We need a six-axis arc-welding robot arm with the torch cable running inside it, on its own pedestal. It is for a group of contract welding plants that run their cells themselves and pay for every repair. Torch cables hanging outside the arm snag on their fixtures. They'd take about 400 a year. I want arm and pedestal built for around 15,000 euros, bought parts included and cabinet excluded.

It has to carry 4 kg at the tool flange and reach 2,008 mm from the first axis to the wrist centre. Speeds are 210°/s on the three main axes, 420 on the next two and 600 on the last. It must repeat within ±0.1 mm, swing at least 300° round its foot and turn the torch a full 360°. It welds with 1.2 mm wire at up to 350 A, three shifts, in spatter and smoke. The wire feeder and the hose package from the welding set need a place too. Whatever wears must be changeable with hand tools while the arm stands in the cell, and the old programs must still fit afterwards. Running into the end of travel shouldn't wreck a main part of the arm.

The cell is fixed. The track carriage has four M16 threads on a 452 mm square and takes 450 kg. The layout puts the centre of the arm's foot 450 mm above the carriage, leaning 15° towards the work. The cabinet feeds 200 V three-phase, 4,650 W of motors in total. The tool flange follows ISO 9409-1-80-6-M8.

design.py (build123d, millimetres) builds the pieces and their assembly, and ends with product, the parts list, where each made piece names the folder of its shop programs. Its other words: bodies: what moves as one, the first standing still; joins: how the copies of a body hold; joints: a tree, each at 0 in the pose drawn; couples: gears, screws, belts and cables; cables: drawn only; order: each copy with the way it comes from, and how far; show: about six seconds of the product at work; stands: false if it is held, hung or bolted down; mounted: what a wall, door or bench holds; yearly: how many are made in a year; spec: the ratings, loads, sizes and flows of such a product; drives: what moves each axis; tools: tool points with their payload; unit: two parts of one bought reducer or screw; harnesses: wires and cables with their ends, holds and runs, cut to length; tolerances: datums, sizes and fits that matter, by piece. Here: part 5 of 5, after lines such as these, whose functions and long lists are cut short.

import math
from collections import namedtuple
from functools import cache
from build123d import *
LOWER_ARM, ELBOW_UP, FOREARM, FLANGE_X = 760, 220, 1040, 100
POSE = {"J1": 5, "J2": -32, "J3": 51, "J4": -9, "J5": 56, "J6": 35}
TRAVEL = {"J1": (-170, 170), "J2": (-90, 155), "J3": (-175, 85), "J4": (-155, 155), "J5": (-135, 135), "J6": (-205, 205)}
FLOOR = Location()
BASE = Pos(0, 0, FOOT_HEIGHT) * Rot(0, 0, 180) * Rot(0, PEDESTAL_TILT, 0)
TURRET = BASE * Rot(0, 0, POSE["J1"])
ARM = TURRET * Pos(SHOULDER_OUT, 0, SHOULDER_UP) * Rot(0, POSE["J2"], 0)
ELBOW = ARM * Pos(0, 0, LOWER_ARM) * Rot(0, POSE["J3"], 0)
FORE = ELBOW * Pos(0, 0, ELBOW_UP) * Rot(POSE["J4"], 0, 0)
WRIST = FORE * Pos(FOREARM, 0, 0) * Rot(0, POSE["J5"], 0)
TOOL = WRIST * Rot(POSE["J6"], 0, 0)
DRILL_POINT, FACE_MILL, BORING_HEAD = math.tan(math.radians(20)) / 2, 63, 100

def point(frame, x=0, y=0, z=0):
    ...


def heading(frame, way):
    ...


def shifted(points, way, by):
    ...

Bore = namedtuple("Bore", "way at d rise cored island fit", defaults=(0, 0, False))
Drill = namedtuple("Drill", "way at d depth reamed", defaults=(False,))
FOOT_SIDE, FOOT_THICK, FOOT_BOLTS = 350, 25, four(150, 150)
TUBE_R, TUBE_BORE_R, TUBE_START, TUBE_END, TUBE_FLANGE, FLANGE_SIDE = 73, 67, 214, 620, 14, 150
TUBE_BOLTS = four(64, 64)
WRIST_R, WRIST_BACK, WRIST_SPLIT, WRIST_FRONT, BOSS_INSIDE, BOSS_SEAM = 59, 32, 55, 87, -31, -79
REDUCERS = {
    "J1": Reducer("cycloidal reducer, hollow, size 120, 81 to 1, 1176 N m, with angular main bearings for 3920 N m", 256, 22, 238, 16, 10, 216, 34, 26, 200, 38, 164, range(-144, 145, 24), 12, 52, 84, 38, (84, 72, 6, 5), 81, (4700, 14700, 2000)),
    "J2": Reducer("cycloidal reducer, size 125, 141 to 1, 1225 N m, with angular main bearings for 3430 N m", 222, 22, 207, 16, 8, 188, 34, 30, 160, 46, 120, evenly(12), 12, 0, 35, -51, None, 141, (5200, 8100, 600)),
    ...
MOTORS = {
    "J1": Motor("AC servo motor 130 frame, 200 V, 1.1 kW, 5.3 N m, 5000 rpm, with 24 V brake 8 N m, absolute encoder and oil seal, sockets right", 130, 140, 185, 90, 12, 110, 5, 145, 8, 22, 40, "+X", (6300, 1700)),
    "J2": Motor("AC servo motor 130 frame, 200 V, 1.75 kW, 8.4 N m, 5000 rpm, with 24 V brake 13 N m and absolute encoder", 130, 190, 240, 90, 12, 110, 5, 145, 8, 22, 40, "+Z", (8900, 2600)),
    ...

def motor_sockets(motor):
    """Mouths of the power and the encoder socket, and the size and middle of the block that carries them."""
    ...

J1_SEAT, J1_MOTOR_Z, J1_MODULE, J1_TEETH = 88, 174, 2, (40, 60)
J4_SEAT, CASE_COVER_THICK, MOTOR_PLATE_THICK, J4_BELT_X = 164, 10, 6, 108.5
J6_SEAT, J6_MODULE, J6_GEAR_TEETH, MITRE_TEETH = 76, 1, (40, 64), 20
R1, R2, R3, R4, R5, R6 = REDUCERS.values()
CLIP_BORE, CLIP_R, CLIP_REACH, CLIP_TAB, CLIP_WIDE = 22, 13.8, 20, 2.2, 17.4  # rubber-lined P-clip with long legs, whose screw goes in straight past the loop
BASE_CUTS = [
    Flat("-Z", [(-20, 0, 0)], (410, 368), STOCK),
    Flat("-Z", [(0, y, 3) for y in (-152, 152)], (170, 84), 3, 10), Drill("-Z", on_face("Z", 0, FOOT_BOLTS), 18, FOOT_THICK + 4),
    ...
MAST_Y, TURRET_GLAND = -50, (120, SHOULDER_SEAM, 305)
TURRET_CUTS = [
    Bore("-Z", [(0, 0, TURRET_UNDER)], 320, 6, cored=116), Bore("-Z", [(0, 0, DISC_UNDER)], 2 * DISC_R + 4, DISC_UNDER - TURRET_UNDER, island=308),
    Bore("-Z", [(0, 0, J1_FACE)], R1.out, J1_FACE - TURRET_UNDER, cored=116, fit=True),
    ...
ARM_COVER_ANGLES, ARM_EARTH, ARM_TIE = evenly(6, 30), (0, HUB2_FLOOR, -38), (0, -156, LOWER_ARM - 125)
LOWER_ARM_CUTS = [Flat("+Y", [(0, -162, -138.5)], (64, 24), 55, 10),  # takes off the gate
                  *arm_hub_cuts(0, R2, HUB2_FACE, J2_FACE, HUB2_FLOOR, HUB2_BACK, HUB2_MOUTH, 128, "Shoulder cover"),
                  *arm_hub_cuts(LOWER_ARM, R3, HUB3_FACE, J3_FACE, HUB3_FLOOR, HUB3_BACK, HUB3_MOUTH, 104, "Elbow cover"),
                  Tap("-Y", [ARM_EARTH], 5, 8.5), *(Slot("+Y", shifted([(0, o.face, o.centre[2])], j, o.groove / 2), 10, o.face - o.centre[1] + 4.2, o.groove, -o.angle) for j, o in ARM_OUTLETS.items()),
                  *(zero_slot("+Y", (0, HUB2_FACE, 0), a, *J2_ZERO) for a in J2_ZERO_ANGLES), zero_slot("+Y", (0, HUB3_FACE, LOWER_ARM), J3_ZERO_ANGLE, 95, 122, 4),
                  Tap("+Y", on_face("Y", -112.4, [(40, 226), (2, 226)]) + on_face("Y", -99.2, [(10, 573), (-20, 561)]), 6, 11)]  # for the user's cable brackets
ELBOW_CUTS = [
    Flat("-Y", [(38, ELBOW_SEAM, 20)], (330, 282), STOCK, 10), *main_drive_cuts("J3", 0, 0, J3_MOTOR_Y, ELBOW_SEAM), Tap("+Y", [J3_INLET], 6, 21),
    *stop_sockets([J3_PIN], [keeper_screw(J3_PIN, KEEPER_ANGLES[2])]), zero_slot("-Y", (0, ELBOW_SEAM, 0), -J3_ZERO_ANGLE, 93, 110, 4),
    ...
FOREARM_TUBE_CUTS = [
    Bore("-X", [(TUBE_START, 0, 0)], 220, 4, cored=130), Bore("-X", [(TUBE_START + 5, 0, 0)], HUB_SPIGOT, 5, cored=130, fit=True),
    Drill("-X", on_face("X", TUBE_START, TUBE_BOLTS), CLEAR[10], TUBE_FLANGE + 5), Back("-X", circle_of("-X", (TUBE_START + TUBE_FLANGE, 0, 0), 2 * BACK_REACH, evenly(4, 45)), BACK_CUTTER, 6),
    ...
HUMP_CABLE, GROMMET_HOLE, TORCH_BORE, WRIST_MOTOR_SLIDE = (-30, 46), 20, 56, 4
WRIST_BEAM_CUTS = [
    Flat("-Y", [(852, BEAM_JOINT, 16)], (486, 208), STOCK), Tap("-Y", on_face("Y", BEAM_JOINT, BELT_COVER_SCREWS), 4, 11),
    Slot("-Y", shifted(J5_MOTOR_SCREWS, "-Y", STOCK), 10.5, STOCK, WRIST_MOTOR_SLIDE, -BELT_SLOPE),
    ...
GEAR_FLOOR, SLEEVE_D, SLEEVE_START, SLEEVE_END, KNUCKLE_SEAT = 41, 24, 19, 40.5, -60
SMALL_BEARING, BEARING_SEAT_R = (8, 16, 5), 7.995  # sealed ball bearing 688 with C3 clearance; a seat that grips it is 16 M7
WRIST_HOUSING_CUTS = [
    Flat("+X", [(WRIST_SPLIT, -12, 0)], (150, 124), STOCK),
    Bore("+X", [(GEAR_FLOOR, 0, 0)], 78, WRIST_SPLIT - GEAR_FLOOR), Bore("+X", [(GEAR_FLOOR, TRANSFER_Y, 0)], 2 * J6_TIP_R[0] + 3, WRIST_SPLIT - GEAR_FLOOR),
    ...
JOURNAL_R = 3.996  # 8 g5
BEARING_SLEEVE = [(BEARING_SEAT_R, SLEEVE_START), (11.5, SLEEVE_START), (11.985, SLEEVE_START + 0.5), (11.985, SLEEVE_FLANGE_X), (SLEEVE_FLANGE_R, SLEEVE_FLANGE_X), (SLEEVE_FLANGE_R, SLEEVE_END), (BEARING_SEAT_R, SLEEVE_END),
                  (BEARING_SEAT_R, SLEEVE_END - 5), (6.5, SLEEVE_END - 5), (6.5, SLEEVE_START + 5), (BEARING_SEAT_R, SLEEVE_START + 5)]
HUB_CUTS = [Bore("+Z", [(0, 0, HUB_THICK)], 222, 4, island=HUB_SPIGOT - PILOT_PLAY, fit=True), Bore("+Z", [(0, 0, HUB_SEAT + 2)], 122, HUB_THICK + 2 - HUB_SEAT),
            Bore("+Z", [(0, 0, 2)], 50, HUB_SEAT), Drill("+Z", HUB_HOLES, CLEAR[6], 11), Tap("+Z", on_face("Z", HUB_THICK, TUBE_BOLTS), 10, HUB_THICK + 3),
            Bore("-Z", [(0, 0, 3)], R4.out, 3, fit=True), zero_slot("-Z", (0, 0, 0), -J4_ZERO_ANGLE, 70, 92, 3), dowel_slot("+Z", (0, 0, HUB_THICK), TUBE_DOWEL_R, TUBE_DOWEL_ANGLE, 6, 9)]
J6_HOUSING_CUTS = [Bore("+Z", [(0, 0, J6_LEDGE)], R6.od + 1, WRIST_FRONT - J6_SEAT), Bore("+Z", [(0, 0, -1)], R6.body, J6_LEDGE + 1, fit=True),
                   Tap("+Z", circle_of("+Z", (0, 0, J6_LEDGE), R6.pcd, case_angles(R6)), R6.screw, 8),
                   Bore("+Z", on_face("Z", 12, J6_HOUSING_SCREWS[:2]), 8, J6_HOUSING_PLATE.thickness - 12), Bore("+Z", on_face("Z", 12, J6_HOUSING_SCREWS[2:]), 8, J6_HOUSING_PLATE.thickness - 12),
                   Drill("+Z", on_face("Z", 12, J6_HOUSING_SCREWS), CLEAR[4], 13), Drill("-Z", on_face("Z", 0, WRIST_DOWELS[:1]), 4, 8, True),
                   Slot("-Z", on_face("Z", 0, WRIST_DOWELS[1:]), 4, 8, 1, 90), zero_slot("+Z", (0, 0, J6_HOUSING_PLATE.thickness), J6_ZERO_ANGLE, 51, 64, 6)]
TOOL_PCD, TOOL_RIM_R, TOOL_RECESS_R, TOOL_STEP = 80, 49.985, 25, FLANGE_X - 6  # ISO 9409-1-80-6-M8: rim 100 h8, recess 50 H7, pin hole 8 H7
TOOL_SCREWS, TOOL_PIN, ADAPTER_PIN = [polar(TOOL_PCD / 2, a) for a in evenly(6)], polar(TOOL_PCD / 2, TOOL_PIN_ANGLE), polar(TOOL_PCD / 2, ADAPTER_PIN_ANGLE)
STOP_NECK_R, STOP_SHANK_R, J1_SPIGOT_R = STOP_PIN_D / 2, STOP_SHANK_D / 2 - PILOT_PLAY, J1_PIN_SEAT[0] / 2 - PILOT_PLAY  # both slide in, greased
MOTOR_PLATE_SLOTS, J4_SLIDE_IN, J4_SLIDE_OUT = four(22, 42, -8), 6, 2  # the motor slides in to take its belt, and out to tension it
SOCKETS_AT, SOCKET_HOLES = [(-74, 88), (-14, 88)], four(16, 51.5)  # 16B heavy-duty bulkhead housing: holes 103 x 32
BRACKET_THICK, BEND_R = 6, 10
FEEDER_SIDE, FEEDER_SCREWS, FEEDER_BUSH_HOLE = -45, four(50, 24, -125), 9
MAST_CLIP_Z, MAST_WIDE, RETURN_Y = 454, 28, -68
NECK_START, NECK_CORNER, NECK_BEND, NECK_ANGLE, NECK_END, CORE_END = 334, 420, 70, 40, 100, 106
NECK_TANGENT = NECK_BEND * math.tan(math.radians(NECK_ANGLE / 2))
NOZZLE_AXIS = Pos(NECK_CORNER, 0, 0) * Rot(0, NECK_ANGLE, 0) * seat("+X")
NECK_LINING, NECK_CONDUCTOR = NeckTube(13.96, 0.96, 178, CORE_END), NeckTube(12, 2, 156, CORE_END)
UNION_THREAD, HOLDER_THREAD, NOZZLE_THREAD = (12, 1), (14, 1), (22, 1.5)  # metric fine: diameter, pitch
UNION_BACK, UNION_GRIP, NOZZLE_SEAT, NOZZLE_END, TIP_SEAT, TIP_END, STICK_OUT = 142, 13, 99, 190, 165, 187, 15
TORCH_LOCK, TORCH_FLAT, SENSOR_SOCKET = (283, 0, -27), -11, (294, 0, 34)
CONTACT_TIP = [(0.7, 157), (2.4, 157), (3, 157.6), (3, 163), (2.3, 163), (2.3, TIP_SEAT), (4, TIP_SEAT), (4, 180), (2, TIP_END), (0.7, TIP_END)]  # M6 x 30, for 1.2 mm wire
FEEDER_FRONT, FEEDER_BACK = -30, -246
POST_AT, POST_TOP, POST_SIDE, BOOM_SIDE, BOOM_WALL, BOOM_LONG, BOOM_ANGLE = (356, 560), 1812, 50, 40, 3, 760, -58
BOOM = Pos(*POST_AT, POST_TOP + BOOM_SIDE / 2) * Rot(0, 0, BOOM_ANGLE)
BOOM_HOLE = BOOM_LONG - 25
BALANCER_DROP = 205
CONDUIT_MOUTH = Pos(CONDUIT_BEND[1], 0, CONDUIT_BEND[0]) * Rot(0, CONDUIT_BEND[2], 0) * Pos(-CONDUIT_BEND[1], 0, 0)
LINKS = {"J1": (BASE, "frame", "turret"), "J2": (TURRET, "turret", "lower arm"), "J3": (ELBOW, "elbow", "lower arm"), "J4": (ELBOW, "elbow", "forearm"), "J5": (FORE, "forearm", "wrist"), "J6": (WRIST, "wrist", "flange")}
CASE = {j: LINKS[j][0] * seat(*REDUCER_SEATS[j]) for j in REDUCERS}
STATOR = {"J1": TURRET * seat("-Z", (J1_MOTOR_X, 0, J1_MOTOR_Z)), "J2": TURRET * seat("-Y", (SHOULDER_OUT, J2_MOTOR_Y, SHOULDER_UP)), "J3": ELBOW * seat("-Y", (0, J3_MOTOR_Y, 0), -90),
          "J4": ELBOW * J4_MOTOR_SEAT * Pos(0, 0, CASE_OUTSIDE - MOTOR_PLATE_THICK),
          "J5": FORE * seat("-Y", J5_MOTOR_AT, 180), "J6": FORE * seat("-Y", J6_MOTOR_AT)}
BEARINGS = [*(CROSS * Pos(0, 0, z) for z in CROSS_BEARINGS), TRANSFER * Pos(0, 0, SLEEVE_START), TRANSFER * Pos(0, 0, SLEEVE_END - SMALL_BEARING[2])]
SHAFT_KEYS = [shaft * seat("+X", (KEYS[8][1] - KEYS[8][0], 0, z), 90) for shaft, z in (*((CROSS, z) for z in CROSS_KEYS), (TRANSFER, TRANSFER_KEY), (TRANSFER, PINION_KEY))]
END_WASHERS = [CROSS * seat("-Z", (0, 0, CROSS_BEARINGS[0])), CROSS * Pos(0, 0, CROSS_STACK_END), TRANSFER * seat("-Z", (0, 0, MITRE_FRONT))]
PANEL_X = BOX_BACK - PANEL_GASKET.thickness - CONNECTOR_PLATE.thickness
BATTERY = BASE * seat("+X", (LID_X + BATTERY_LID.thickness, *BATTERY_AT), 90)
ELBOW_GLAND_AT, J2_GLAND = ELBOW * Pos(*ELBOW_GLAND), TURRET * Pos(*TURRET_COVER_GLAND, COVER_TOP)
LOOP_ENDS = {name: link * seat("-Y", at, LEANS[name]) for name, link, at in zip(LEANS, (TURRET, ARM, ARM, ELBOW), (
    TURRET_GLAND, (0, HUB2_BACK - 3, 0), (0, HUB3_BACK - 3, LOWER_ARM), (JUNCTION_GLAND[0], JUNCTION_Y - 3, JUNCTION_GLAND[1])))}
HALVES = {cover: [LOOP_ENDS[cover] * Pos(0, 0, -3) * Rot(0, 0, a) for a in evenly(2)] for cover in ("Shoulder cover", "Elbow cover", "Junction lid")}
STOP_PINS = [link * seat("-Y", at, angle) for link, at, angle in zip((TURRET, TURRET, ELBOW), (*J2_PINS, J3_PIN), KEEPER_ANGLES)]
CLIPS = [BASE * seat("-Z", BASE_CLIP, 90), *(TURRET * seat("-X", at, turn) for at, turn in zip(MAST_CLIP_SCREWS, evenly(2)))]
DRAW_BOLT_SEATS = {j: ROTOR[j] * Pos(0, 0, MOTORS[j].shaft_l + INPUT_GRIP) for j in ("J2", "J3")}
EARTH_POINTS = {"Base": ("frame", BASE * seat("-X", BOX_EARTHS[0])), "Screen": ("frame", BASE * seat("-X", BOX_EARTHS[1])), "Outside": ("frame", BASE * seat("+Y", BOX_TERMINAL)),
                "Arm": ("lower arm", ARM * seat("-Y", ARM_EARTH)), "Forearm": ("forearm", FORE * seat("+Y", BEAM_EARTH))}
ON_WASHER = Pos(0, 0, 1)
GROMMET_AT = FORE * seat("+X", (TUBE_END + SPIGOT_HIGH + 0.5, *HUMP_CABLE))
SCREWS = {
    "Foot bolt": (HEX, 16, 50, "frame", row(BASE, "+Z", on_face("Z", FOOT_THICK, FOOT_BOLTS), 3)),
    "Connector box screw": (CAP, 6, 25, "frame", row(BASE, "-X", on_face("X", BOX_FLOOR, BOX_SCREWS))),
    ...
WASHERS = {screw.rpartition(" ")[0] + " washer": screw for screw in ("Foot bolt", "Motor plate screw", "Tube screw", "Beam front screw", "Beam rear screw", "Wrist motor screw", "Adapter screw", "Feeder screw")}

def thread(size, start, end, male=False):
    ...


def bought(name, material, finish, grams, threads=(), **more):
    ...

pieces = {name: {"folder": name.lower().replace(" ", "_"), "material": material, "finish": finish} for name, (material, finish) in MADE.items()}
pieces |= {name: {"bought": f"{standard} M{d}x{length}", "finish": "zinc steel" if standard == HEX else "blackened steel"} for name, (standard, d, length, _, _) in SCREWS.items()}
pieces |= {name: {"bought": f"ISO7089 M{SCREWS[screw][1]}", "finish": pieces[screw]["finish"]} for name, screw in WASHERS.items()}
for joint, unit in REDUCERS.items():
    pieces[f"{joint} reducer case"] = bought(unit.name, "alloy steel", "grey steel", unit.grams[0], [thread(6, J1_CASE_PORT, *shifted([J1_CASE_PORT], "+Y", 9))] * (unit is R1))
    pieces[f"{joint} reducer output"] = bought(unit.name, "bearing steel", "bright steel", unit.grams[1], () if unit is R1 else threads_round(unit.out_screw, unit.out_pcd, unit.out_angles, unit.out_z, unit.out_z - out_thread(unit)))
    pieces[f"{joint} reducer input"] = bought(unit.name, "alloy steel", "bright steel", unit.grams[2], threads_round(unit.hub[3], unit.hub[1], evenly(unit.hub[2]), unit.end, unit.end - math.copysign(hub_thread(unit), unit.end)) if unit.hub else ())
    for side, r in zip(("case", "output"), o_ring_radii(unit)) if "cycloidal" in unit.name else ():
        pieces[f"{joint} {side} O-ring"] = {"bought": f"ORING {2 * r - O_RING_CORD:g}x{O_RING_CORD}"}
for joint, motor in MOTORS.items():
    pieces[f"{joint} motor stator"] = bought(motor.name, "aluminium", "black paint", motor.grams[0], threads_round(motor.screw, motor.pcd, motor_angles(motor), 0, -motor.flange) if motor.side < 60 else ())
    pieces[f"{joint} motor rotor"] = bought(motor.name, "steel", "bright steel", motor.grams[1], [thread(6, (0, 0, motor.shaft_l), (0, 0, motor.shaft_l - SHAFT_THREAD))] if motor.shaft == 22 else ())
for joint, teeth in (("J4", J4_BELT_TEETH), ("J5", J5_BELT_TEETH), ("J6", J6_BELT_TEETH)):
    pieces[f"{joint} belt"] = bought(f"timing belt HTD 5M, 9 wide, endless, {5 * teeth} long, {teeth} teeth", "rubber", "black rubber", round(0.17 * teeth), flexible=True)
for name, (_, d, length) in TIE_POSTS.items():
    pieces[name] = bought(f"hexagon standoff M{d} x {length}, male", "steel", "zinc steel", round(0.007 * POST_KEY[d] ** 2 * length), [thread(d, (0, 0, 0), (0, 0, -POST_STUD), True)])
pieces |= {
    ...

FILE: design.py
    "Cable union": bought("union M12 x 1 of the coaxial torch cable, 350 A", "brass", "brass", 50, [thread(UNION_THREAD, (0, 0, NECK_CONDUCTOR.start + UNION_GRIP), (0, 0, NECK_CONDUCTOR.start))]),
    "Wrist grommet": bought(f"split cable grommet for a {GROMMET_HOLE} mm hole", "rubber NBR", "black rubber", 3),
}


def copies(name, *numbers):
    screw = SCREWS.get(WASHERS.get(name, name))
    return [f"{name}-{k}" for k in numbers or range(1, 1 + (len(screw[4]) if screw else 1))]


def firsts(*names):
    return [name if name[-1].isdigit() else f"{name}-1" for name in names]


BUSHES, FEEDER_BUSHES = copies("Insulating bush", *range(1, len(TOOL_SCREWS) + 1)), copies("Feeder bush", *range(1, len(FEEDER_SCREWS) + 1))
BUFFERS = [["Arm buffer-1"], ["Arm buffer-2"], firsts("J3 buffer hub", "J3 buffer tyre")]  # by stop pin
NECK = firsts("Torch body", "Neck collar", "Torch neck", "Neck lining", "Neck conductor", "Tip holder")
bodies = {
    "frame": [],
    "turret": firsts("Turret", "Turret cover", *copies("Eye bolt", 1, 2), *copies("Lifting sign", 1, 2), "J1 stop pin", *(copy for name in ("Stop pin", "Stop keeper", "Arm buffer") for copy in copies(name, 1, 2)), "J1 cable sleeve", "J1 lip seal",
                     "Input lip seal", "Grease nipple-2", "J1 motor stator", "J2 motor stator", "J1 motor O-ring", "Conduit elbow", "J2 cable gland", "Harness mast", "Harness hood", *copies("Harness clip", 2, 3)),
    "lower arm": ["Lower arm-1", *copies("Shoulder cover", 1, 2), *copies("Elbow cover", 1, 2), *copies("Conduit elbow", 2, 3)],
    "elbow": firsts("Elbow housing", *copies("Junction lid", 1, 2), "Gear case cover", "Belt lid", "J4 motor plate", "J4 belt", "J4 cable sleeve", "Feeder bracket", "Wire feeder", "Input lip seal-2", "Stop pin-3", "Stop keeper-3",
                    *BUFFERS[2], "Feeder insulator", *FEEDER_BUSHES, "Grease nipple-3", "J3 motor stator", "J4 motor stator", "Elbow cable gland-1", "Conduit elbow-4", "J4 tie post", "Elbow tie post"),
    "forearm": firsts("Forearm hub", "Forearm tube", *copies("Tube dowel", 1, 2), "Wrist beam", "Belt cover", "Motor cap", "J5 belt", "J6 belt", *copies("Wrist motor stator", 1, 2), "Wrist grommet"),
    "wrist": firsts("Wrist housing", "Wrist cap", "Bearing sleeve", "Sleeve shim", *copies("Bearing outer ring", 1, 3, 4), "J6 lip seal", *copies("Wrist dowel", 1, 2), "J6 housing", "J5 buffer"),
    "flange": firsts("Tool flange", "Centre tube", *copies("Tool dowel", 1, 2), "Insulating ring", "J6 cable sleeve", "Torch adapter", *BUSHES, "Torch bracket", "Shock sensor", "Sensor cover",
                     *NECK, "Cable union", "Union lock nut", "Union O-ring", "Union boot", "Neck insulator", "Nozzle holder", "Contact tip", "Gas nozzle"),
    "J1 input": firsts("J1 centre gear"), "J1 rotor": firsts("J1 motor rotor", "J1 pinion"), "J2 input": firsts("J2 motor rotor", "Sealing ring-1"), "J3 input": firsts("J3 motor rotor", "Sealing ring-2"),
    "J4 input": firsts("J4 pulley"), "J4 rotor": firsts("J4 motor rotor", "J4 motor pulley"),
    "J5 input": firsts("J5 pulley", "Bearing outer ring-2"), "J5 rotor": firsts("Wrist motor rotor", "Wrist motor pulley"),
    "J6 input": firsts("J6 gear"), "transfer shaft": firsts("Transfer shaft", "J6 pinion", "Mitre gear-2", "Transfer spacer", *copies("Parallel key", 3, 4), "End washer-3", *copies("Bearing inner ring", 3, 4)),
    "cross shaft": firsts("Cross shaft", "Mitre gear", "Mitre shim", "Cross shaft pulley", "Cross spacer", *(copy for name in ("Bearing inner ring", "Parallel key", "End washer") for copy in copies(name, 1, 2))),
    "J6 rotor": firsts("Wrist motor rotor-2", "Wrist motor pulley-2"),
}
for joint, (_, holder, driven) in LINKS.items():
    sealed = "cycloidal" in REDUCERS[joint].name
    bodies[holder] += firsts(f"{joint} reducer case", *[f"{joint} case O-ring"] * sealed)
    bodies[driven] += firsts(f"{joint} reducer output", *[f"{joint} output O-ring"] * sealed)
    bodies[f"{joint} input"] += firsts(f"{joint} reducer input")
for name in (*SCREWS, *WASHERS):
    bodies[SCREWS[WASHERS.get(name, name)][3]] += copies(name)
for k, (body, _) in enumerate(EARTH_POINTS.values(), 1):
    bodies[body] += copies("Earth washer", k)


def hinge(name, on, moves, place, way="+Z"):
    travel = {"range": [end - POSE[name] for end in TRAVEL[name]]} if name in TRAVEL else {}
    return {"name": name, "type": "hinge", "on": on, "moves": moves, "at": point(place), "axis": heading(place, way), **travel}


def put(names, frame=FLOOR, way="+Z", travel=60):
    names = [names] if isinstance(names, str) else names
    return {"put": [name if name[0] == "@" else firsts(name)[0] for name in names], "from": heading(frame, way), "travel": travel}


def drive_in(name, beyond=20):
    return put(copies(name), SCREWS[name][4][0], travel=SCREWS[name][2] + beyond)


def bring_round(name, frame, *moves):
    return {"put": [name], "path": [heading(frame, move) for move in moves]}


def group(name, first, *steps):
    return {"group": name, "steps": [{"put": firsts(*[first] if isinstance(first, str) else first)}, *steps]}


def reducer(joint):
    return [f"{joint} reducer {part}" for part in ("case", "output", "input")[:3 if REDUCERS[joint].hub else 2]]


def motor(joint):
    return firsts(*(f"{joint} motor {part}" if joint in MOTORS else f"Wrist motor {part}-{int(joint[1]) - 4}" for part in ("stator", "rotor")))


def fit_reducer(joint):
    seals = [put(f"{joint} {side} O-ring", CASE[joint]) for side in ("case", "output")] if "cycloidal" in REDUCERS[joint].name else []
    return [*seals[:1], put(reducer(joint), CASE[joint], travel=120), drive_in(f"{joint} case screw"), *seals[1:]]


def fit_motor(joint, seal):
    return [put(seal, STATOR[joint], "-Z"), put(f"@{joint} drive", STATOR[joint], "-Z", 130), drive_in(f"{joint} motor screw")]


def lay_washers(name):
    return put(copies(name), SCREWS[WASHERS[name]][4][0], travel=25)


def fit_earth(link):
    return [put(f"Earth washer-{list(EARTH_POINTS).index(link) + 1}", EARTH_POINTS[link][1], travel=110), drive_in(f"{link} earth screw")]


def fit_stop(k):
    return [put(names, STOP_PINS[k - 1], travel=90) for names in (f"Stop pin-{k}", f"Stop keeper-{k}", BUFFERS[k - 1])]


def close_halves(cover):
    return [bring_round(f"{cover}-{k}", place, (0, 12, 0), (0, 0, 40)) for k, place in enumerate(HALVES[cover], 1)]


def fit_elbow(piece):
    return [put(f"Conduit elbow-{list(LOOP_ENDS).index(piece) + 1}", LOOP_ENDS[piece]), drive_in(f"{piece} gland screw")]


def bearing(k):
    return [f"Bearing inner ring-{k}", f"Bearing outer ring-{k}"]


def fit_key(k):
    return put(f"Parallel key-{k}", SHAFT_KEYS[k - 1], travel=80)


def clamp_stack(k, screw):
    return [put(f"End washer-{k}", END_WASHERS[k - 1]), drive_in(screw)]


def fit_belt(joint, k):
    """The belt is laid round its loose motor pulley, and both are pushed on together while the motor is slid in."""
    return [group(f"{joint} belt drive", f"Wrist motor pulley-{k}", {"put": [f"{joint} belt-1"], "in_place": "opened"}), put(f"@{joint} belt drive", FORE, "-Y"), drive_in(f"{joint} pulley set screw")]


# Flange sealant goes on the metal joints round grease (centre gear, wrist housing, wrist cap, J6 housing and unit), and under the connector box and every cover, lid and cap.
# The wrist's gear room is packed with grease for life. Each belt is tensioned by its motor, whose screws are tightened last: J4 to 60 N a side, J5 and J6 to 30 N.
order = [
    group("turret", "Turret", put("J1 lip seal", BASE, "-Z"), *fit_stop(1), *fit_stop(2), drive_in("J2 keeper screw"), drive_in("J1 grease plug")),
    {"put": ["Base-1"]}, put("J1 stop block", BASE, travel=90), drive_in("Stop block screw"),
    *fit_reducer("J1"), put("Grease tube", BASE, "-Y", 100), put("Grease nipple-1", BASE, "-Y"), put("J1 centre gear", BASE), drive_in("Centre gear screw"),
    put("@turret", BASE, travel=100), drive_in("J1 output screw"), bring_round("J1 stop pin-1", TURRET, (0, 0, 90), (0, -120, 0)), drive_in("J1 stop pin screw"), drive_in("Sight hole screw"),
    put("Connector box", BASE, "-X"), drive_in("Connector box screw"), put(copies("Board spacer", 1, 2, 3, 4), BASE, "-X", 110), put("Battery board", BASE, "-X", 110), drive_in("Board screw"),
    *fit_earth("Base"), *fit_earth("Screen"), *fit_earth("Outside"), drive_in("Box blanking screw"),
    put("J1 cable sleeve", BASE, travel=330), drive_in("J1 sleeve screw"), put(["Harness mast", "J1 motor O-ring"], BASE, travel=220), drive_in("Harness mast screw"),
    group("J1 drive", motor("J1"), put("J1 pinion", BASE, "-Z"), drive_in("Pinion set screw")), put("@J1 drive", BASE, travel=260), drive_in("J1 motor screw"),
    *(group(f"{j} drive", motor(j), put(f"{j} reducer input", STATOR[j]), put(f"Sealing ring-{k}", STATOR[j]), drive_in(f"{j} draw bolt")) for k, j in enumerate(DRAW_BOLT_SEATS, 1)),
    *fit_reducer("J2"), put("Grease nipple-2", TURRET, "+Y"), *fit_motor("J2", "Input lip seal-1"), put("Eye bolt-2", TURRET, "-Y"), put("Eye bolt", TURRET, "+Y"),
    put("Lifting sign-2", TURRET, "-Y"), put("Lifting sign", TURRET, "+Y"),
    put("Lower arm", ARM, "-Y"), drive_in("J2 output screw"), drive_in("J2 grease plug"), drive_in("J3 grease plug"), *fit_earth("Arm"),
    put("Harness clip-1", CLIPS[0]), drive_in("Base clip screw"), put(copies("Harness clip", 2, 3), CLIPS[1]), drive_in("Mast clip screw"), *fit_elbow("Turret"),
    group("J4 unit", reducer("J4"), put("J4 pulley", ELBOW, "-X"), drive_in("J4 pulley screw")),
    group("J4 drive", motor("J4"), put("J4 motor plate", ELBOW, "+X"), drive_in("J4 motor screw"), put("J4 motor pulley", ELBOW, "+X"), drive_in("J4 pulley set screw")),
    group("elbow", "Elbow housing", *fit_stop(3), drive_in("J3 keeper screw"), *fit_reducer("J3"), put("Grease nipple-3", ELBOW, "+Y"),
          put("@J4 unit", ELBOW, "+X", 120), drive_in("J4 case screw"), put("J4 belt", ELBOW, "-X"), put("Gear case cover", ELBOW, "-X", 30), drive_in("Gear case screw"),
          put("@J4 drive", ELBOW, "-X"), *(bring_round(f"Motor plate {part}-{k}", STATOR["J4"], (0, 0, -25), (0, 4 * v, 0)) for k, (_, v) in enumerate(MOTOR_PLATE_SLOTS, 1) for part in ("washer", "screw")),
          put("Belt lid", ELBOW, "-X"), drive_in("Belt lid screw"),
          put("J4 cable sleeve", ELBOW, "-X", 150), drive_in("J4 sleeve screw"), put(["J4 tie post", "Elbow tie post"], ELBOW, "-X", 20), *fit_motor("J3", "Input lip seal-2")),
    put("@elbow", ARM, "+Y", 120), drive_in("J3 output screw"),
    put("Forearm hub", FORE, "+X"), drive_in("J4 output screw"), group("tube", "Forearm tube", put("Tube dowel-1", FORE, "-X"), put("Tube dowel-2", FORE, "+X")), put("@tube", FORE, "+X"),
    *(bring_round(f"Tube {part}-{k}", FORE, (45, 0, 0), (0, *spot)) for k, spot in enumerate(TUBE_BOLTS, 1) for part in ("washer", "screw")),
    put("Feeder bracket", ELBOW, "-X"), drive_in("Feeder bracket screw"), put("Elbow cable gland-1", ELBOW), drive_in("Elbow gland screw"),
    group("pinion shaft", "Transfer shaft", fit_key(4), put("J6 pinion", WRIST, "-X")),
    group("transfer cartridge", "Bearing sleeve", put(bearing(3), WRIST, "-X"), put("Transfer spacer", WRIST, "+X"), put(bearing(4), WRIST, "+X"),
          put("@pinion shaft", WRIST, "+X"), fit_key(3), put("Mitre gear-2", WRIST, "-X"), *clamp_stack(3, "Transfer mitre screw")),
    group("cross shaft", "Cross shaft", put("Mitre shim", WRIST, "+Y"), fit_key(1), put("Mitre gear-1", WRIST, "+Y"), put("Cross spacer", WRIST, "+Y"), put(bearing(1), WRIST, "+Y"), *clamp_stack(1, "Cross mitre screw")),
    group("J6 unit", reducer("J6"), put("J6 gear", WRIST, "-X"), drive_in("J6 gear screw")),
    group("flange", "Tool flange", put("Centre tube", TOOL, "-X"), put("Tool dowel-1", TOOL, "+X")),
    group("wrist", "Wrist housing", put("@cross shaft", WRIST, "-Y"), put("Sleeve shim", WRIST, "+X"), put("@transfer cartridge", WRIST, "+X"), drive_in("Sleeve screw"), put("J6 lip seal", WRIST, "+X"),
          put(copies("Wrist dowel", 1, 2), WRIST, "+X"), put("J6 housing", WRIST, "+X"), drive_in("J6 housing screw"), put("J5 buffer", WRIST, "-Y"), drive_in("J5 buffer screw"), drive_in("Wrist blanking screw"),
          put("@J6 unit", WRIST, "+X"), drive_in("J6 case screw"), put("@flange", WRIST, "+X", 90), drive_in("J6 output screw")),
    group("J5 pulley", "J5 pulley", put(bearing(2), FORE, "+Y")),
    group("beam", "Wrist beam", *fit_reducer("J5"), put("@wrist", FORE, "+Y", 90), drive_in("J5 output screw"), put("Wrist cap", FORE, "+Y", 20), drive_in("Wrist cap screw"),
          put("@J5 pulley", FORE, "-Y"), drive_in("J5 pulley screw"), put("Wrist grommet", FORE, "-X")),
    # The wrist motors' plugs are passed into the beam, and its split grommet is closed round their cable, while it is held off the tube.
    put("@beam", FORE, "+X"), lay_washers("Beam front washer"), drive_in("Beam front screw"), lay_washers("Beam rear washer"), drive_in("Beam rear screw"), *fit_earth("Forearm"),
    put(motor("J5"), FORE, "+Y", 140), put(motor("J6"), FORE, "+Y", 140), lay_washers("Wrist motor washer"), *fit_belt("J5", 1), fit_key(2), put("Cross shaft pulley", FORE, "-Y"),
    *clamp_stack(2, "Cross pulley screw"), *fit_belt("J6", 2), drive_in("Wrist motor screw"), put("Belt cover", FORE, "-Y"), drive_in("Belt cover screw"),
    put("Turret cover", BASE, travel=300), drive_in("Turret cover screw"), put("J2 cable gland", BASE, travel=300), drive_in("J2 gland screw", 300), put("Harness hood", BASE, travel=300), drive_in("Harness hood screw", 300),
    *close_halves("Shoulder cover"), *close_halves("Elbow cover"), drive_in("Arm cover screw"), *close_halves("Junction lid"), drive_in("Junction lid screw"), *(step for cover in HALVES for step in fit_elbow(cover)),
    bring_round("Motor cap-1", FORE, (0, 40, 0), (0, 0, 120)), drive_in("Motor cap screw"),
    group("panel", "Connector plate", put(copies("Panel socket", 1, 2), BASE, "-X"), drive_in("Socket screw")), put("Panel gasket", BASE, "-X"), put("@panel", BASE, "-X"), drive_in("Panel screw"),
    group("battery", "Battery lid", put("Encoder battery", BASE, "+X"), drive_in("Battery screw")), put("Battery gasket", BASE, "-X"), put("@battery", BASE, "-X"), drive_in("Battery lid screw"),
    put(FEEDER_BUSHES, ELBOW, "-Y", 30), put("Feeder insulator", ELBOW, "+Y", 30), put("Wire feeder", ELBOW, travel=220), lay_washers("Feeder washer"), drive_in("Feeder screw"),
    group("mount", "Torch adapter", put("Tool dowel-2", TOOL, "-X"), put("Torch bracket", TOOL, "+X"), drive_in("Torch bracket screw")),
    put("Insulating ring", TOOL, "+X"), put("J6 cable sleeve", TOOL, "+X", 100), put("@mount", TOOL, "+X"), put(BUSHES, TOOL, "+X", 30), lay_washers("Adapter washer"), drive_in("Adapter screw"),
    group("neck", NECK, *(put(names, TOOL * NOZZLE_AXIS, travel=140) for names in (["Neck insulator", "Nozzle holder"], "Contact tip", "Gas nozzle"))),
    # The torch cable is drawn forward out of the wrist to be coupled to the neck.
    group("torch", ["Shock sensor", "Sensor cover"], put("@neck", TOOL, "+X", 160), drive_in("Torch set screw"), *(put(name, TOOL, "-X", 90) for name in ("Union lock nut", "Union O-ring", "Cable union", "Union boot"))),
    put("@torch", TOOL, "+Z", 90), drive_in("Sensor screw"), drive_in("Gauge screw"),
    group("pedestal", "Carriage plate", put("Pedestal column"), put("Pedestal top", BASE), put("Type plate", way="-X"), put("Boom post"), put("Boom"), put(copies("Foot dowel", 1, 2), BASE), put("Boom spacer", BOOM, "+X"),
          put("Spring balancer", way="-Z"), put("Balancer nut")),
    # On site the pedestal stands and the robot is lowered onto its dowels
    put("@pedestal", BASE, "-Z"), *(bring_round(f"Foot {part}-{k}", BASE, (0, 0, 55), (0, 2 * y, 0)) for k, (_, y) in enumerate(FOOT_BOLTS, 1) for part in ("washer", "bolt")),
]

# ================================================================ wiring
# The controller stands in a cabinet of its own, with the fuses and the stop circuit, whose contactors cut the drives and drop the brakes.
# Panel socket 1: six servo drives, 200 V three-phase (at the joints' rated torques J1 8 A, J2 12.7 A, J3 6 A, J4 2.6 A, J5 and J6 1.2 A), and six brake outputs, 24 V 0.8 A at most.
# Panel socket 2: 5 V 0.15 A and an RS-485 pair for each absolute encoder, screened. Battery board: 3.6 V 60 uA for each encoder's turn count.
# The shock sensor's contact (24 V 10 mA, in the stop circuit) goes by the torch cable's control cores; the feeder is fed by the hose package.
# Two harnesses, made and tested on a board, meet at four plug pairs in the lower arm's upper hub; every gland and cover on their way is split.
# Where a joint twists them they are loose, greased, fine-stranded wires, laid straight at the middle of its range.
# Each screen runs from its encoder's case to a contact of its own. Both sockets' earth terminals are bonded to the box, and from there the lower arm and the forearm.
PHASE_WIRES = {"J1": ("AWG14", 8), "J2": ("AWG12", 12.7), "J3": ("AWG16", 6), "J4": ("AWG22", 2.6), "J5": ("AWG24", 1.2), "J6": ("AWG24", 1.2)}
POWER_PINS = {"U": "red", "V": "white", "W": "black", "PE": "green-yellow", "BRAKE+": "yellow", "BRAKE-": "blue"}
ENCODER_PINS = {"5V": "red", "0V": "black", "DATA+": "green", "DATA-": "white", "SCREEN": "screen"}
BACKUP_PINS = {"VBAT": "orange", "GND": "grey"}
PLUGGED_AFTER = {"J2": "Turret cover-1", "J5": "Belt cover-1"}  # the J6 motor is plugged in before it is pushed home
GLAND_GRIP, IN_ELBOW, INSERT_X, PLUGS_Z = 22, 52, PANEL_X + 8, LOWER_ARM - 54
PLUG_PAIRS = {"elbow power": ("Mini-Fit 2x6", -24), "elbow signal": ("Micro-Fit 2x7", -7), "wrist signal": ("Micro-Fit 2x8", 7), "wrist power": ("Mini-Fit 2x7", 24)}  # no two are alike


def way_through(frame, *spots):
    return [point(frame, *spot) for spot in spots]


def hold(frame, at, along, **by):
    return {**by, "at": point(frame, *at), "along": heading(frame, along)}


def gripped(place, by):
    return hold(place, (0, 0, GLAND_GRIP), "+Z", by=by, after=by)


def clipped(k):
    return hold(CLIPS[k - 1], (CLIP_REACH, 0, CLIP_R), "+Y", by=f"Harness clip-{k}", after=f"Harness clip-{k}")


def loop_end(name, piece):
    """The wires are clamped in the elbow's flange, and the conduit in its socket."""
    by, place = f"Conduit elbow-{list(LOOP_ENDS).index(piece) + 1}", LOOP_ENDS[piece]
    return {f"{name} clamp": hold(place, (0, 0, 2.5), "+Z", by=by, after=by), f"{name} socket": hold(place * CONDUIT_MOUTH, (0, 0, 16), "+Z", by=by, after=by)}


def panel_end(k, columns):
    y, z = SOCKETS_AT[k - 1]
    pins = {str(1 + columns * line + column): point(BASE, INSERT_X, y + 5 * (column - (columns - 1) / 2), z + 8 * (line - 2.5)) for line in range(len(REDUCERS)) for column in range(columns)}
    pins |= {f"PE{n}": point(BASE, INSERT_X, y, z + v) for n, v in ((1, -34), (2, 34))}
    return {"on": f"Panel socket-{k}", "by": "spring", "at": point(BASE, INSERT_X, y, z), "out": heading(BASE, "+X"), "pins": pins}  # the inserts take crimp contacts


def motor_ends(joint):
    servo = MOTORS.get(joint, MOTORS["Wrist"])
    plugs = ("M23 6" if joint == "J2" else "M17 7", "M12 8") if joint in MOTORS else ("Mini-Fit 2x3", "Micro-Fit 2x4")
    return {f"{joint} {use}": {"on": motor(joint)[0], "by": plug, "at": point(STATOR[joint], *mouth), "out": heading(STATOR[joint], servo.sockets),
                               "row": heading(STATOR[joint], "+X" if servo.sockets == "+Z" else "+Z"), "keyed": f"label {joint}, and the branch's length", **({"after": PLUGGED_AFTER[joint]} if joint in PLUGGED_AFTER else {})}
            for use, plug, mouth in zip(("power", "encoder"), plugs, motor_sockets(servo))}


def earth_end(link, way):
    place = EARTH_POINTS[link][1]
    return {f"{link} earth": {"on": f"{link} earth screw-1", "by": "ring M5", "at": point(place * ON_WASHER), "out": heading(place, way), "row": heading(place, "+Z")}}


def pair_ends(other, way):
    return {name: {"by": plug, "mates": f"{other}.{name}", "body": "lower arm", "at": point(ARM, x, -156, PLUGS_Z), "out": heading(ARM, way), "row": heading(ARM, "+Y")} for name, (plug, x) in PLUG_PAIRS.items()}


def lead(harness, joint, power, signal, backup):
    """Adds a motor's wires and its encoder cable. Each way: from which end, after which of its pins, to which end, after which of its pins."""
    gauge, amps = PHASE_WIRES[joint]
    a, i, b, j = power
    for pin, (net, colour) in enumerate(POWER_PINS.items(), 1):
        size, load = ("AWG24", 0.8 if amps > 5 else 0.3) if "BRAKE" in net else (gauge, amps * (net != "PE"))
        harness["wires"].append([f"{joint} {net}", f"{a}.{i + pin}", f"{b}.{j + pin}", f"{size} flex {colour}", load])
    a, i, b, j = signal
    harness["cables"].append({"kind": "4x0.14 screened robot cable", "d": 4.4, "from": a, "to": b,
                              "cores": [[f"{joint} {net}", str(i + pin), str(j + pin), colour, 0.15 * (net != "SCREEN")] for pin, (net, colour) in enumerate(ENCODER_PINS.items(), 1)]})
    a, i, b, j = backup
    harness["wires"] += [[net, f"{a}.{i + pin}", f"{b}.{j + pin}", f"AWG28 flex {colour}", 0.001] for pin, (net, colour) in enumerate(BACKUP_PINS.items(), 1)]


main = {"name": "Arm", "after": "Arm earth screw-1", "cables": [],
        "ends": {"power": panel_end(1, len(POWER_PINS)), "signal": panel_end(2, len(ENCODER_PINS)), "backup": {"board": "Battery board-1", "ref": "J2"},
                 **earth_end("Base", "+X"), **earth_end("Screen", "-X"), **earth_end("Arm", "+Y"), **pair_ends("Upper arm", "-Z")},
        "wires": [["Base PE", "power.PE1", "Base earth.1", "AWG12 flex green-yellow", 0], ["Socket PE", "signal.PE1", "Screen earth.1", "AWG16 flex green-yellow", 0],
                  ["Arm PE", "power.PE2", "Arm earth.1", "AWG16 flex green-yellow", 0], ["Arm PE", "Arm earth.1", "wrist power.13", "AWG16 flex green-yellow", 0]]}
upper = {"name": "Upper arm", "after": "Feeder bracket screw-1", "cables": [], "ends": {**earth_end("Forearm", "+Y"), **pair_ends("Arm", "+Z")},
         "wires": [["Arm PE", "wrist power.13", "Forearm earth.1", "AWG16 flex green-yellow", 0]]}
for k, joint in enumerate(PHASE_WIRES):
    cores = len(ENCODER_PINS)
    at_base, at_motor = [("power", len(POWER_PINS) * k), ("signal", cores * k), ("backup", 2 * k)], [(f"{joint} power", 0), (f"{joint} encoder", 0), (f"{joint} encoder", cores)]
    pair, second = "elbow" if k < 4 else "wrist", k % 2
    at_hub = [(f"{pair} power", len(POWER_PINS) * second), (f"{pair} signal", (cores + 2) * second), (f"{pair} signal", (cores + 2) * second + cores)]
    for harness, starts, stops in [(main, at_base, at_motor)] if k < 2 else [(main, at_base, at_hub), (upper, at_hub, at_motor)]:
        lead(harness, joint, *(a + b for a, b in zip(starts, stops)))
    harness["ends"] |= motor_ends(joint)

main["holds"] = {
    "box": hold(BASE, (-212, -17, 50), "+X"), "base": clipped(1), "mast": clipped(2), "return": clipped(3),
    "turret": hold(TURRET, (CLIP_R + BRACKET_THICK / 2, MAST_Y - MAST_WIDE / 2 - CLIP_BORE / 2, 307), "-Z", tie="Harness mast-1"),
    "J1": hold(TURRET, (52, 10, 290), "+Y"), "J2 gland": gripped(J2_GLAND, "J2 cable gland-1"), "J2": hold(TURRET, (130, 40, 436), "+X"),
    **loop_end("turret", "Turret"), **loop_end("shoulder", "Shoulder cover"), "web": hold(ARM, ARM_TIE, "+Z", tie="Lower arm-1")}
main["runs"] = [
    ["power", 175, "box"], ["signal", 165, "box"], ["backup", 120, *way_through(BASE, (-262, -24, 90)), "box"], ["box", 95, "base"],
    ["box", 80, "Base earth"], ["box", 110, "Screen earth"], ["shoulder clamp", 110, "Arm earth"],
    ["base", 550, *way_through(BASE, (-70, 0, 20), (-25, 0, 22), (0, 0, 70), (0, 0, 170)), "mast", 125, *way_through(TURRET, (0, RETURN_Y / 2, MAST_CLIP_Z + 43)), "return"],
    {"via": ["return", 148, "turret"], "cover": "sleeve"},
    {"via": ["turret", 190, *way_through(TURRET, (36, -66, 256), (54, -34, 272)), "J1"], "cover": "ties"},
    ["J1", 140, *way_through(TURRET, (24, 70, 276)), "J1 power"], ["J1", 145, *way_through(TURRET, (20, 70, 298)), "J1 encoder"], ["J1", 150, *way_through(TURRET, (30, 62, 330)), "J2 gland"],
    {"via": ["J2 gland", 165, *way_through(TURRET, (45, 64, 440)), "J2"], "cover": "sleeve"},
    {"via": ["J2", 75, "J2 power"], "cover": "sleeve"}, {"via": ["J2", 120, *way_through(TURRET, (186, 52, 440)), "J2 encoder"], "cover": "sleeve"},
    {"via": ["turret", 220, *way_through(TURRET, (45, -70, 256), (92, -48, 270), (118, -64, 302)), "turret clamp"], "cover": "ties"},
    *([f"{name} clamp", IN_ELBOW, f"{name} socket"] for name in ("turret", "shoulder")),
    {"via": ["turret socket", 860, *way_through(TURRET, (-10, -275, 195), (-135, -400, 300), (-30, -385, 465)), "shoulder socket"], "cover": "conduit 18"},
    {"via": ["shoulder clamp", 680, *way_through(ARM, (0, -170, 45), (0, -168, 140)), "web"], "cover": "sleeve"},
    *(["web", 70 if "power" in name else 66, name] for name in PLUG_PAIRS)]
upper["holds"] = {
    **loop_end("hub", "Elbow cover"), **loop_end("junction", "Junction lid"), "elbow gland": gripped(ELBOW_GLAND_AT, "Elbow cable gland-1"),
    "elbow": hold(ELBOW, (-8, -76, 335), "-Z"), "motors": hold(ELBOW, (-20, -36, 136), "+Y", tie="Elbow tie post-1"), "J4 axis": hold(ELBOW, (26, -19.7, 242), "+X", tie="J4 tie post-1"),
    "J3": hold(ELBOW, (-72, 66, 128), "+Y"), "wrist": hold(GROMMET_AT, (0, 0, 4), "+Z", by="Wrist grommet-1")}
upper["runs"] = [
    *([name, 76, "hub clamp"] for name in PLUG_PAIRS), *([f"{name} clamp", IN_ELBOW, f"{name} socket"] for name in ("hub", "junction")),
    {"via": ["hub socket", 720, *way_through(ELBOW, (-60, -380, -20), (90, -470, 130), (235, -360, 255)), "junction socket"], "cover": "conduit 18"},
    ["junction clamp", 108, "elbow gland"],
    {"via": ["elbow gland", 255, *way_through(ELBOW, (119, -112, 396), (66, -97, 418), (12, -82, 393)), "elbow"], "cover": "conduit 18"},
    {"via": ["elbow", 230, *way_through(ELBOW, (-14, -78, 190)), "motors"], "cover": "sleeve"},
    *({"via": branch, "cover": "sleeve"} for branch in (["motors", 100, "J4 power"], ["motors", 110, "J4 encoder"], ["motors", 125, "J3"], ["J3", 75, "J3 power"], ["J3", 100, "J3 encoder"])),
    # Beside the torch cable the sleeve is of silicone on glass braid.
    {"via": ["elbow", 134, *way_through(ELBOW, (-10, -52, 298), (-10, -25, 272)), "J4 axis", 655, *way_through(ELBOW, (80, -9, 229), (205, -9, 229)), *way_through(FORE, (420, -30, 20)), "wrist"], "cover": "sleeve"},
    ["wrist", 85, *way_through(FORE, (656, -44, 45), (664, -60, 48)), "J6 power"],
    ["wrist", 108, *way_through(FORE, (658, -45, 44), (668, -61, 45), (681, -63, 47), (692, -52, 50)), "J6 encoder"], ["wrist", 122, *way_through(FORE, (680, -66, 47), (704, -84, 53)), "Forearm earth"],
    ["wrist", 200, *way_through(FORE, (696, -58, 51), (712, -70, 75), (735, -60, 95), (750, -32, 91)), "J5 power"], ["wrist", 165, *way_through(FORE, (690, -52, 51), (712, -58, 72), (724, -38, 92)), "J5 encoder"]]

harnesses = [
    main, upper,
    {"name": "Battery lead", "after": "Board screw-1",
     "ends": {"cell": {"on": "Encoder battery-1", "by": "lead", "at": point(BATTERY, 20, 0, 18), "out": heading(BASE, "+X"), "row": heading(BASE, "+Z"), "pitch": 2},
              "inlet": {"board": "Battery board-1", "ref": "J1"}},
     "runs": [["cell", 220, *way_through(BASE, (-262, 84, 140), (-280, 20, 150)), "inlet"]], "wires": [["CELL", "cell.1", "inlet.1", "AWG26 red", 0.04], ["GND", "cell.2", "inlet.2", "AWG26 black", 0.04]]},
    {"name": "Shock sensor lead",
     "ends": {"contact": {"on": "Shock sensor-1", "by": "M8 3", "at": point(TOOL, *SENSOR_SOCKET), "out": heading(TOOL, "-X"), "row": heading(TOOL, "+Y")},
              "cores": {"on": "Union boot-1", "by": "lead", "at": point(TOOL, 131, 0, 12.1), "out": heading(TOOL, (0.6, 0, 0.8)), "row": heading(TOOL, "+Y"), "pitch": 2}},
     "runs": [{"via": ["contact", 142, *way_through(TOOL, (200, 0, 29)), "cores"], "cover": "red sleeve"}],
     "wires": [["SHOCK 24V", "contact.1", "cores.1", "AWG22 flex red", 0.01], ["SHOCK", "contact.2", "cores.2", "AWG22 flex white", 0.01]]}]

HANGER = point(BOOM, BOOM_HOLE, 0, -430)
# Torch cable, liner and hose package are bought ready-made and only drawn, without their couplings
conduits = [
    {"d": 18, "finish": "#b8322a plastic", "through": [  # torch cable: the welding wire's liner, with current and gas round it
        ["elbow", point(ELBOW, FEEDER_FRONT, 0, ELBOW_UP), heading(ELBOW, "+X")], ["elbow", point(ELBOW, J4_SEAT, 3, ELBOW_UP - 4), heading(ELBOW, "+X")],
        ["forearm", point(FORE, TUBE_END + 10), heading(FORE, "+X")], ["wrist", point(WRIST, WRIST_BACK), heading(WRIST, "+X")], ["flange", point(TOOL, UNION_BACK), heading(TOOL, "+X")]]},
    {"d": 4, "finish": "bright steel", "through": [  # the liner goes on through the neck to the tip
        *(["flange", point(TOOL, x), heading(TOOL, "+X")] for x in (UNION_BACK, NECK_CORNER - NECK_TANGENT)),
        *(["flange", point(TOOL * NOZZLE_AXIS, z=z), heading(TOOL * NOZZLE_AXIS, "+Z")] for z in (NECK_TANGENT, CONTACT_TIP[0][1]))]},
    {"d": 1.2, "finish": "copper", "through": [  # welding wire
        ["flange", point(TOOL * NOZZLE_AXIS, z=z), heading(TOOL * NOZZLE_AXIS, "+Z")] for z in (CONTACT_TIP[0][1], TIP_END + STICK_OUT)]},
    {"d": 44, "finish": "#77736a plastic", "through": [  # leather spatter sleeve of the torch cable
        ["forearm", point(FORE, TUBE_END + 10), heading(FORE, "+X")], ["wrist", point(WRIST, WRIST_BACK), heading(WRIST, "+X")]]},
    {"d": 34, "finish": "black rubber", "through": [  # hose package from the welding machine
        ["elbow", point(ELBOW, FEEDER_BACK, 0, ELBOW_UP), heading(ELBOW, "-X")], ["elbow", (176, 20, 1900), (0.15, 0, -1)], ["elbow", (156, 0, 1460), (0, 0, -1)], ["frame", (385, -40, 1196), (1, 0, 0)],
        ["frame", HANGER, (1, 0, 0)], ["frame", (850, -63, 1110), (0.25, 0, -1)], ["frame", (900, 0, 665), (-1, 0.5, 0)], ["frame", (700, 100, 835), (-1, 0.7, 0.6)],
        ["frame", (POST_AT[0] + 13, POST_AT[1] - 21, 740), (-1, 1.6, 0)]]},
    {"d": 10, "finish": "#1f5fc4 plastic", "through": [  # wire conduit from the drum
        ["frame", (834, -63, 1110), (0, 0, -1)], ["frame", (600, 0, 830), (-1, 0.6, 0)], ["frame", (370, 200, 945), (-0.7, 1, 0.7)], ["frame", (POST_AT[0] - 30, POST_AT[1] - 10, 1240), (0.2, 1, 0.6)]]},
    {"d": 3, "finish": "bright steel", "through": [  # the balancer's rope
        ["frame", point(BOOM, BOOM_HOLE, 0, -BOOM_SIDE / 2 - BALANCER_DROP - 58), (0, 0, -1)], ["frame", HANGER, (0, 0, -1)]]}]


BEARING_FIT = [-0.008, 0.01]  # 16 M7, on the size as drawn


def seats(cuts, *placed):
    """Seats are bored H7. Those too large for the boring head, and the spigots, are milled round to H8 and h8, and gauged.
    placed: the diameters of the seats and pin holes that set a centre distance of gears."""
    features = []
    for cut in cuts:
        if isinstance(cut, Bore) and cut.fit or isinstance(cut, Drill) and cut.reamed:
            d, middle = (cut.island or cut.d, cut.rise / 2) if isinstance(cut, Bore) else (cut.d, -cut.depth / 2)
            size = "h8" if d != cut.d else "H8" if d > BORING_HEAD else "H7"
            features += [{"at": at, "d": d, "size": size, **({"position": 0.08 if d > BORING_HEAD else 0.05} if d in placed else {})} for at in shifted(cut.at, cut.way, middle)]
    return {"general": "ISO 2768-mK", "features": features}


def turned_seats(*rounds):
    """Each round: its radius, a place along it, and its fit."""
    return {"general": "ISO 2768-mK", "features": [{"at": (0, 0, z), "d": 2 * r, "size": size} for r, z, size in rounds]}


# Turns of each input against the link that carries its motor, for one turn of the joint
INPUT_TURNS = {"J1": R1.ratio - 1, "J2": -R2.ratio, "J3": R3.ratio, "J4": -R4.ratio, "J5": -R5.ratio, "J6": -R6.ratio}

product = {
    "name": "Six-axis arc-welding robot arm with through-arm torch cable",
    "yearly": 400,
    "pieces": pieces,
    "bodies": bodies,

    "joins": [firsts(a, b) + [how] for a, b, how in [
        ("Pedestal column", "Carriage plate", "weld"), ("Pedestal top", "Pedestal column", "weld"), ("Type plate", "Pedestal column", "weld"),  # MAG fillet welds; the type plate is tacked
        ("Boom post", "Carriage plate", "weld"), ("Boom", "Boom post", "weld"),
        ("J1 lip seal", "Turret", "press"), ("Input lip seal-1", "Turret", "press"), ("Input lip seal-2", "Elbow housing", "press"), ("J6 lip seal", "Wrist housing", "press"), ("Wrist grommet", "Wrist beam", "press"),
        ("Bearing outer ring-2", "J5 pulley", "press"), ("Bearing outer ring-3", "Bearing sleeve", "press"), ("Bearing outer ring-4", "Bearing sleeve", "press"),
        ("Wrist dowel-1", "Wrist housing", "press"), ("Wrist dowel-2", "Wrist housing", "press"), ("Tool dowel-1", "Tool flange", "press"), ("Centre tube", "Tool flange", "press"),
        ("Tool dowel-2", "Torch adapter", "press"), ("Union boot", "Torch body", "press"), *((f"{dowel}-{k}", piece, "press") for dowel, piece in (("Foot dowel", "Pedestal top"), ("Tube dowel", "Forearm tube")) for k in (1, 2)),
        *((names[0], f"Stop pin-{k}", "glue") for k, names in enumerate(BUFFERS, 1)), *((sign, "Turret", "glue") for sign in copies("Lifting sign", 1, 2))]],
    "joints": [  # J1, J2, J3 and J5 meet stops just past their range; J4 and J6 are limited by the controller
        hinge("J1", "frame", "turret", CASE["J1"]), hinge("J2", "turret", "lower arm", CASE["J2"], "-Z"), hinge("J3", "lower arm", "elbow", CASE["J3"], "-Z"),
        hinge("J4", "elbow", "forearm", CASE["J4"]), hinge("J5", "forearm", "wrist", CASE["J5"]), hinge("J6", "wrist", "flange", CASE["J6"]),
        *(hinge(f"{j} input", "turret" if j == "J1" else LINKS[j][1], f"{j} input", CASE[j]) for j in REDUCERS),
        hinge("J1 rotor", "turret", "J1 rotor", STATOR["J1"], "-Z"), hinge("J4 rotor", "elbow", "J4 rotor", STATOR["J4"]),
        hinge("J5 rotor", "forearm", "J5 rotor", STATOR["J5"], "-Z"), hinge("J6 rotor", "forearm", "J6 rotor", STATOR["J6"]),
        hinge("transfer shaft", "wrist", "transfer shaft", BEARINGS[2]), hinge("cross shaft", "wrist", "cross shaft", BEARINGS[0])],
    "couples": [
        *({"follows": f"{j} input", "drive": j, "ratio": INPUT_TURNS[j], "between": firsts(f"{j} reducer input", f"{j} reducer output"), "unit": True} for j in REDUCERS),
        {"follows": "J1 rotor", "drive": "J1 input", "ratio": -J1_TEETH[1] / J1_TEETH[0], "between": firsts("J1 pinion", "J1 centre gear")},
        {"follows": "J4 rotor", "drive": "J4 input", "between": firsts("J4 motor pulley", "J4 pulley"), "belt": "J4 belt-1"},
        {"follows": "J5 rotor", "drive": "J5 input", "between": firsts("Wrist motor pulley-1", "J5 pulley"), "belt": "J5 belt-1"},
        {"follows": "transfer shaft", "drive": "J6 input", "ratio": -J6_GEAR_TEETH[1] / J6_GEAR_TEETH[0], "between": firsts("J6 pinion", "J6 gear")},
        {"follows": "cross shaft", "drive": "transfer shaft", "ratio": -1, "between": copies("Mitre gear", 1, 2)},
        {"follows": "J6 rotor", "drive": "cross shaft", "between": firsts("Wrist motor pulley-2", "Cross shaft pulley"), "belt": "J6 belt-1"}],
    "drives": [{"joint": j, "by": motor(j), "rated": rated, "peak": peak, "speed": speed, "brake": True, **({"with": "J5"} if j == "J6" else {})}
               for j, rated, peak, speed in (("J1", 520, 1500, 210), ("J2", 1000, 2700, 210), ("J3", 412, 1029, 210), ("J4", 55, 160, 420), ("J5", 16, 34, 420), ("J6", 14, 38, 600))],
    "tools": [{"on": "Tool flange-1", "at": point(TOOL, FLANGE_X), "payload_kg": 4}],
    "harnesses": harnesses,
    "cables": conduits,
    "order": order,
    "show": [
        {"move": {"J1": 35, "J2": 48, "J3": -30, "J4": 30, "J5": -10, "J6": -110}, "seconds": 1.5},
        {"move": {"J1": -35, "J2": 48, "J3": -30, "J4": -25, "J5": -10, "J6": 110}, "seconds": 2.5, "steady": True},
        {"move": {"J1": -45, "J2": 15, "J3": -45, "J4": 90, "J5": -85, "J6": 0}, "seconds": 1.2},
        {"move": {"J1": 0, "J2": 0, "J3": 0, "J4": 0, "J5": 0, "J6": 0}, "seconds": 1.2}],
    "tolerances": {"Base": seats(BASE_CUTS), "Turret": seats(TURRET_CUTS, R1.out, MOTORS["J1"].pilot), "Lower arm": seats(LOWER_ARM_CUTS), "Elbow housing": seats(ELBOW_CUTS), "Forearm hub": seats(HUB_CUTS),
                   "Forearm tube": seats(FOREARM_TUBE_CUTS), "Wrist beam": seats(WRIST_BEAM_CUTS),
                   "Wrist housing": seats(WRIST_HOUSING_CUTS, SLEEVE_D, SMALL_BEARING[1], R5.out, 4), "J6 housing": seats(J6_HOUSING_CUTS, R6.body, 4),
                   "J5 pulley": turned_seats((BEARING_SEAT_R, 6.5, BEARING_FIT), (R5.hub[0] / 2, 9.8, "H7")),
                   "Bearing sleeve": turned_seats((BEARING_SEAT_R, SLEEVE_START + 2, BEARING_FIT), (BEARING_SEAT_R, SLEEVE_END - 2, BEARING_FIT), (BEARING_SLEEVE[2][0], 30, "js6")),
                   "Cross shaft": turned_seats((JOURNAL_R, 38, "js5"), (JOURNAL_R, 109, "js5")), "Transfer shaft": turned_seats((JOURNAL_R, 30, "js5")),
                   "Stop pin": turned_seats((STOP_SHANK_R, -30, "js8")), "J1 stop pin": turned_seats((J1_SPIGOT_R, -6, "js8")),
                   "Tool flange": turned_seats((TOOL_RIM_R, FLANGE_X - 3, [-0.024, 0.03]), (TOOL_RECESS_R, FLANGE_X - 3, "H7"))},
    "stands": False,
    "mounted": ["Carriage plate-1"],  # bolted to the carriage of the cell's track, which is taken as fixed
    "spec": {"grams": 385000, "volts": 200, "watts": 4650,
             "flows": [{"of": "shielding gas", "bar": 0.2, "in": point(TOOL, UNION_BACK + 4), "out": point(TOOL * NOZZLE_AXIS, 5.5, 0, TIP_END - 2), "bore": 2}]},
}
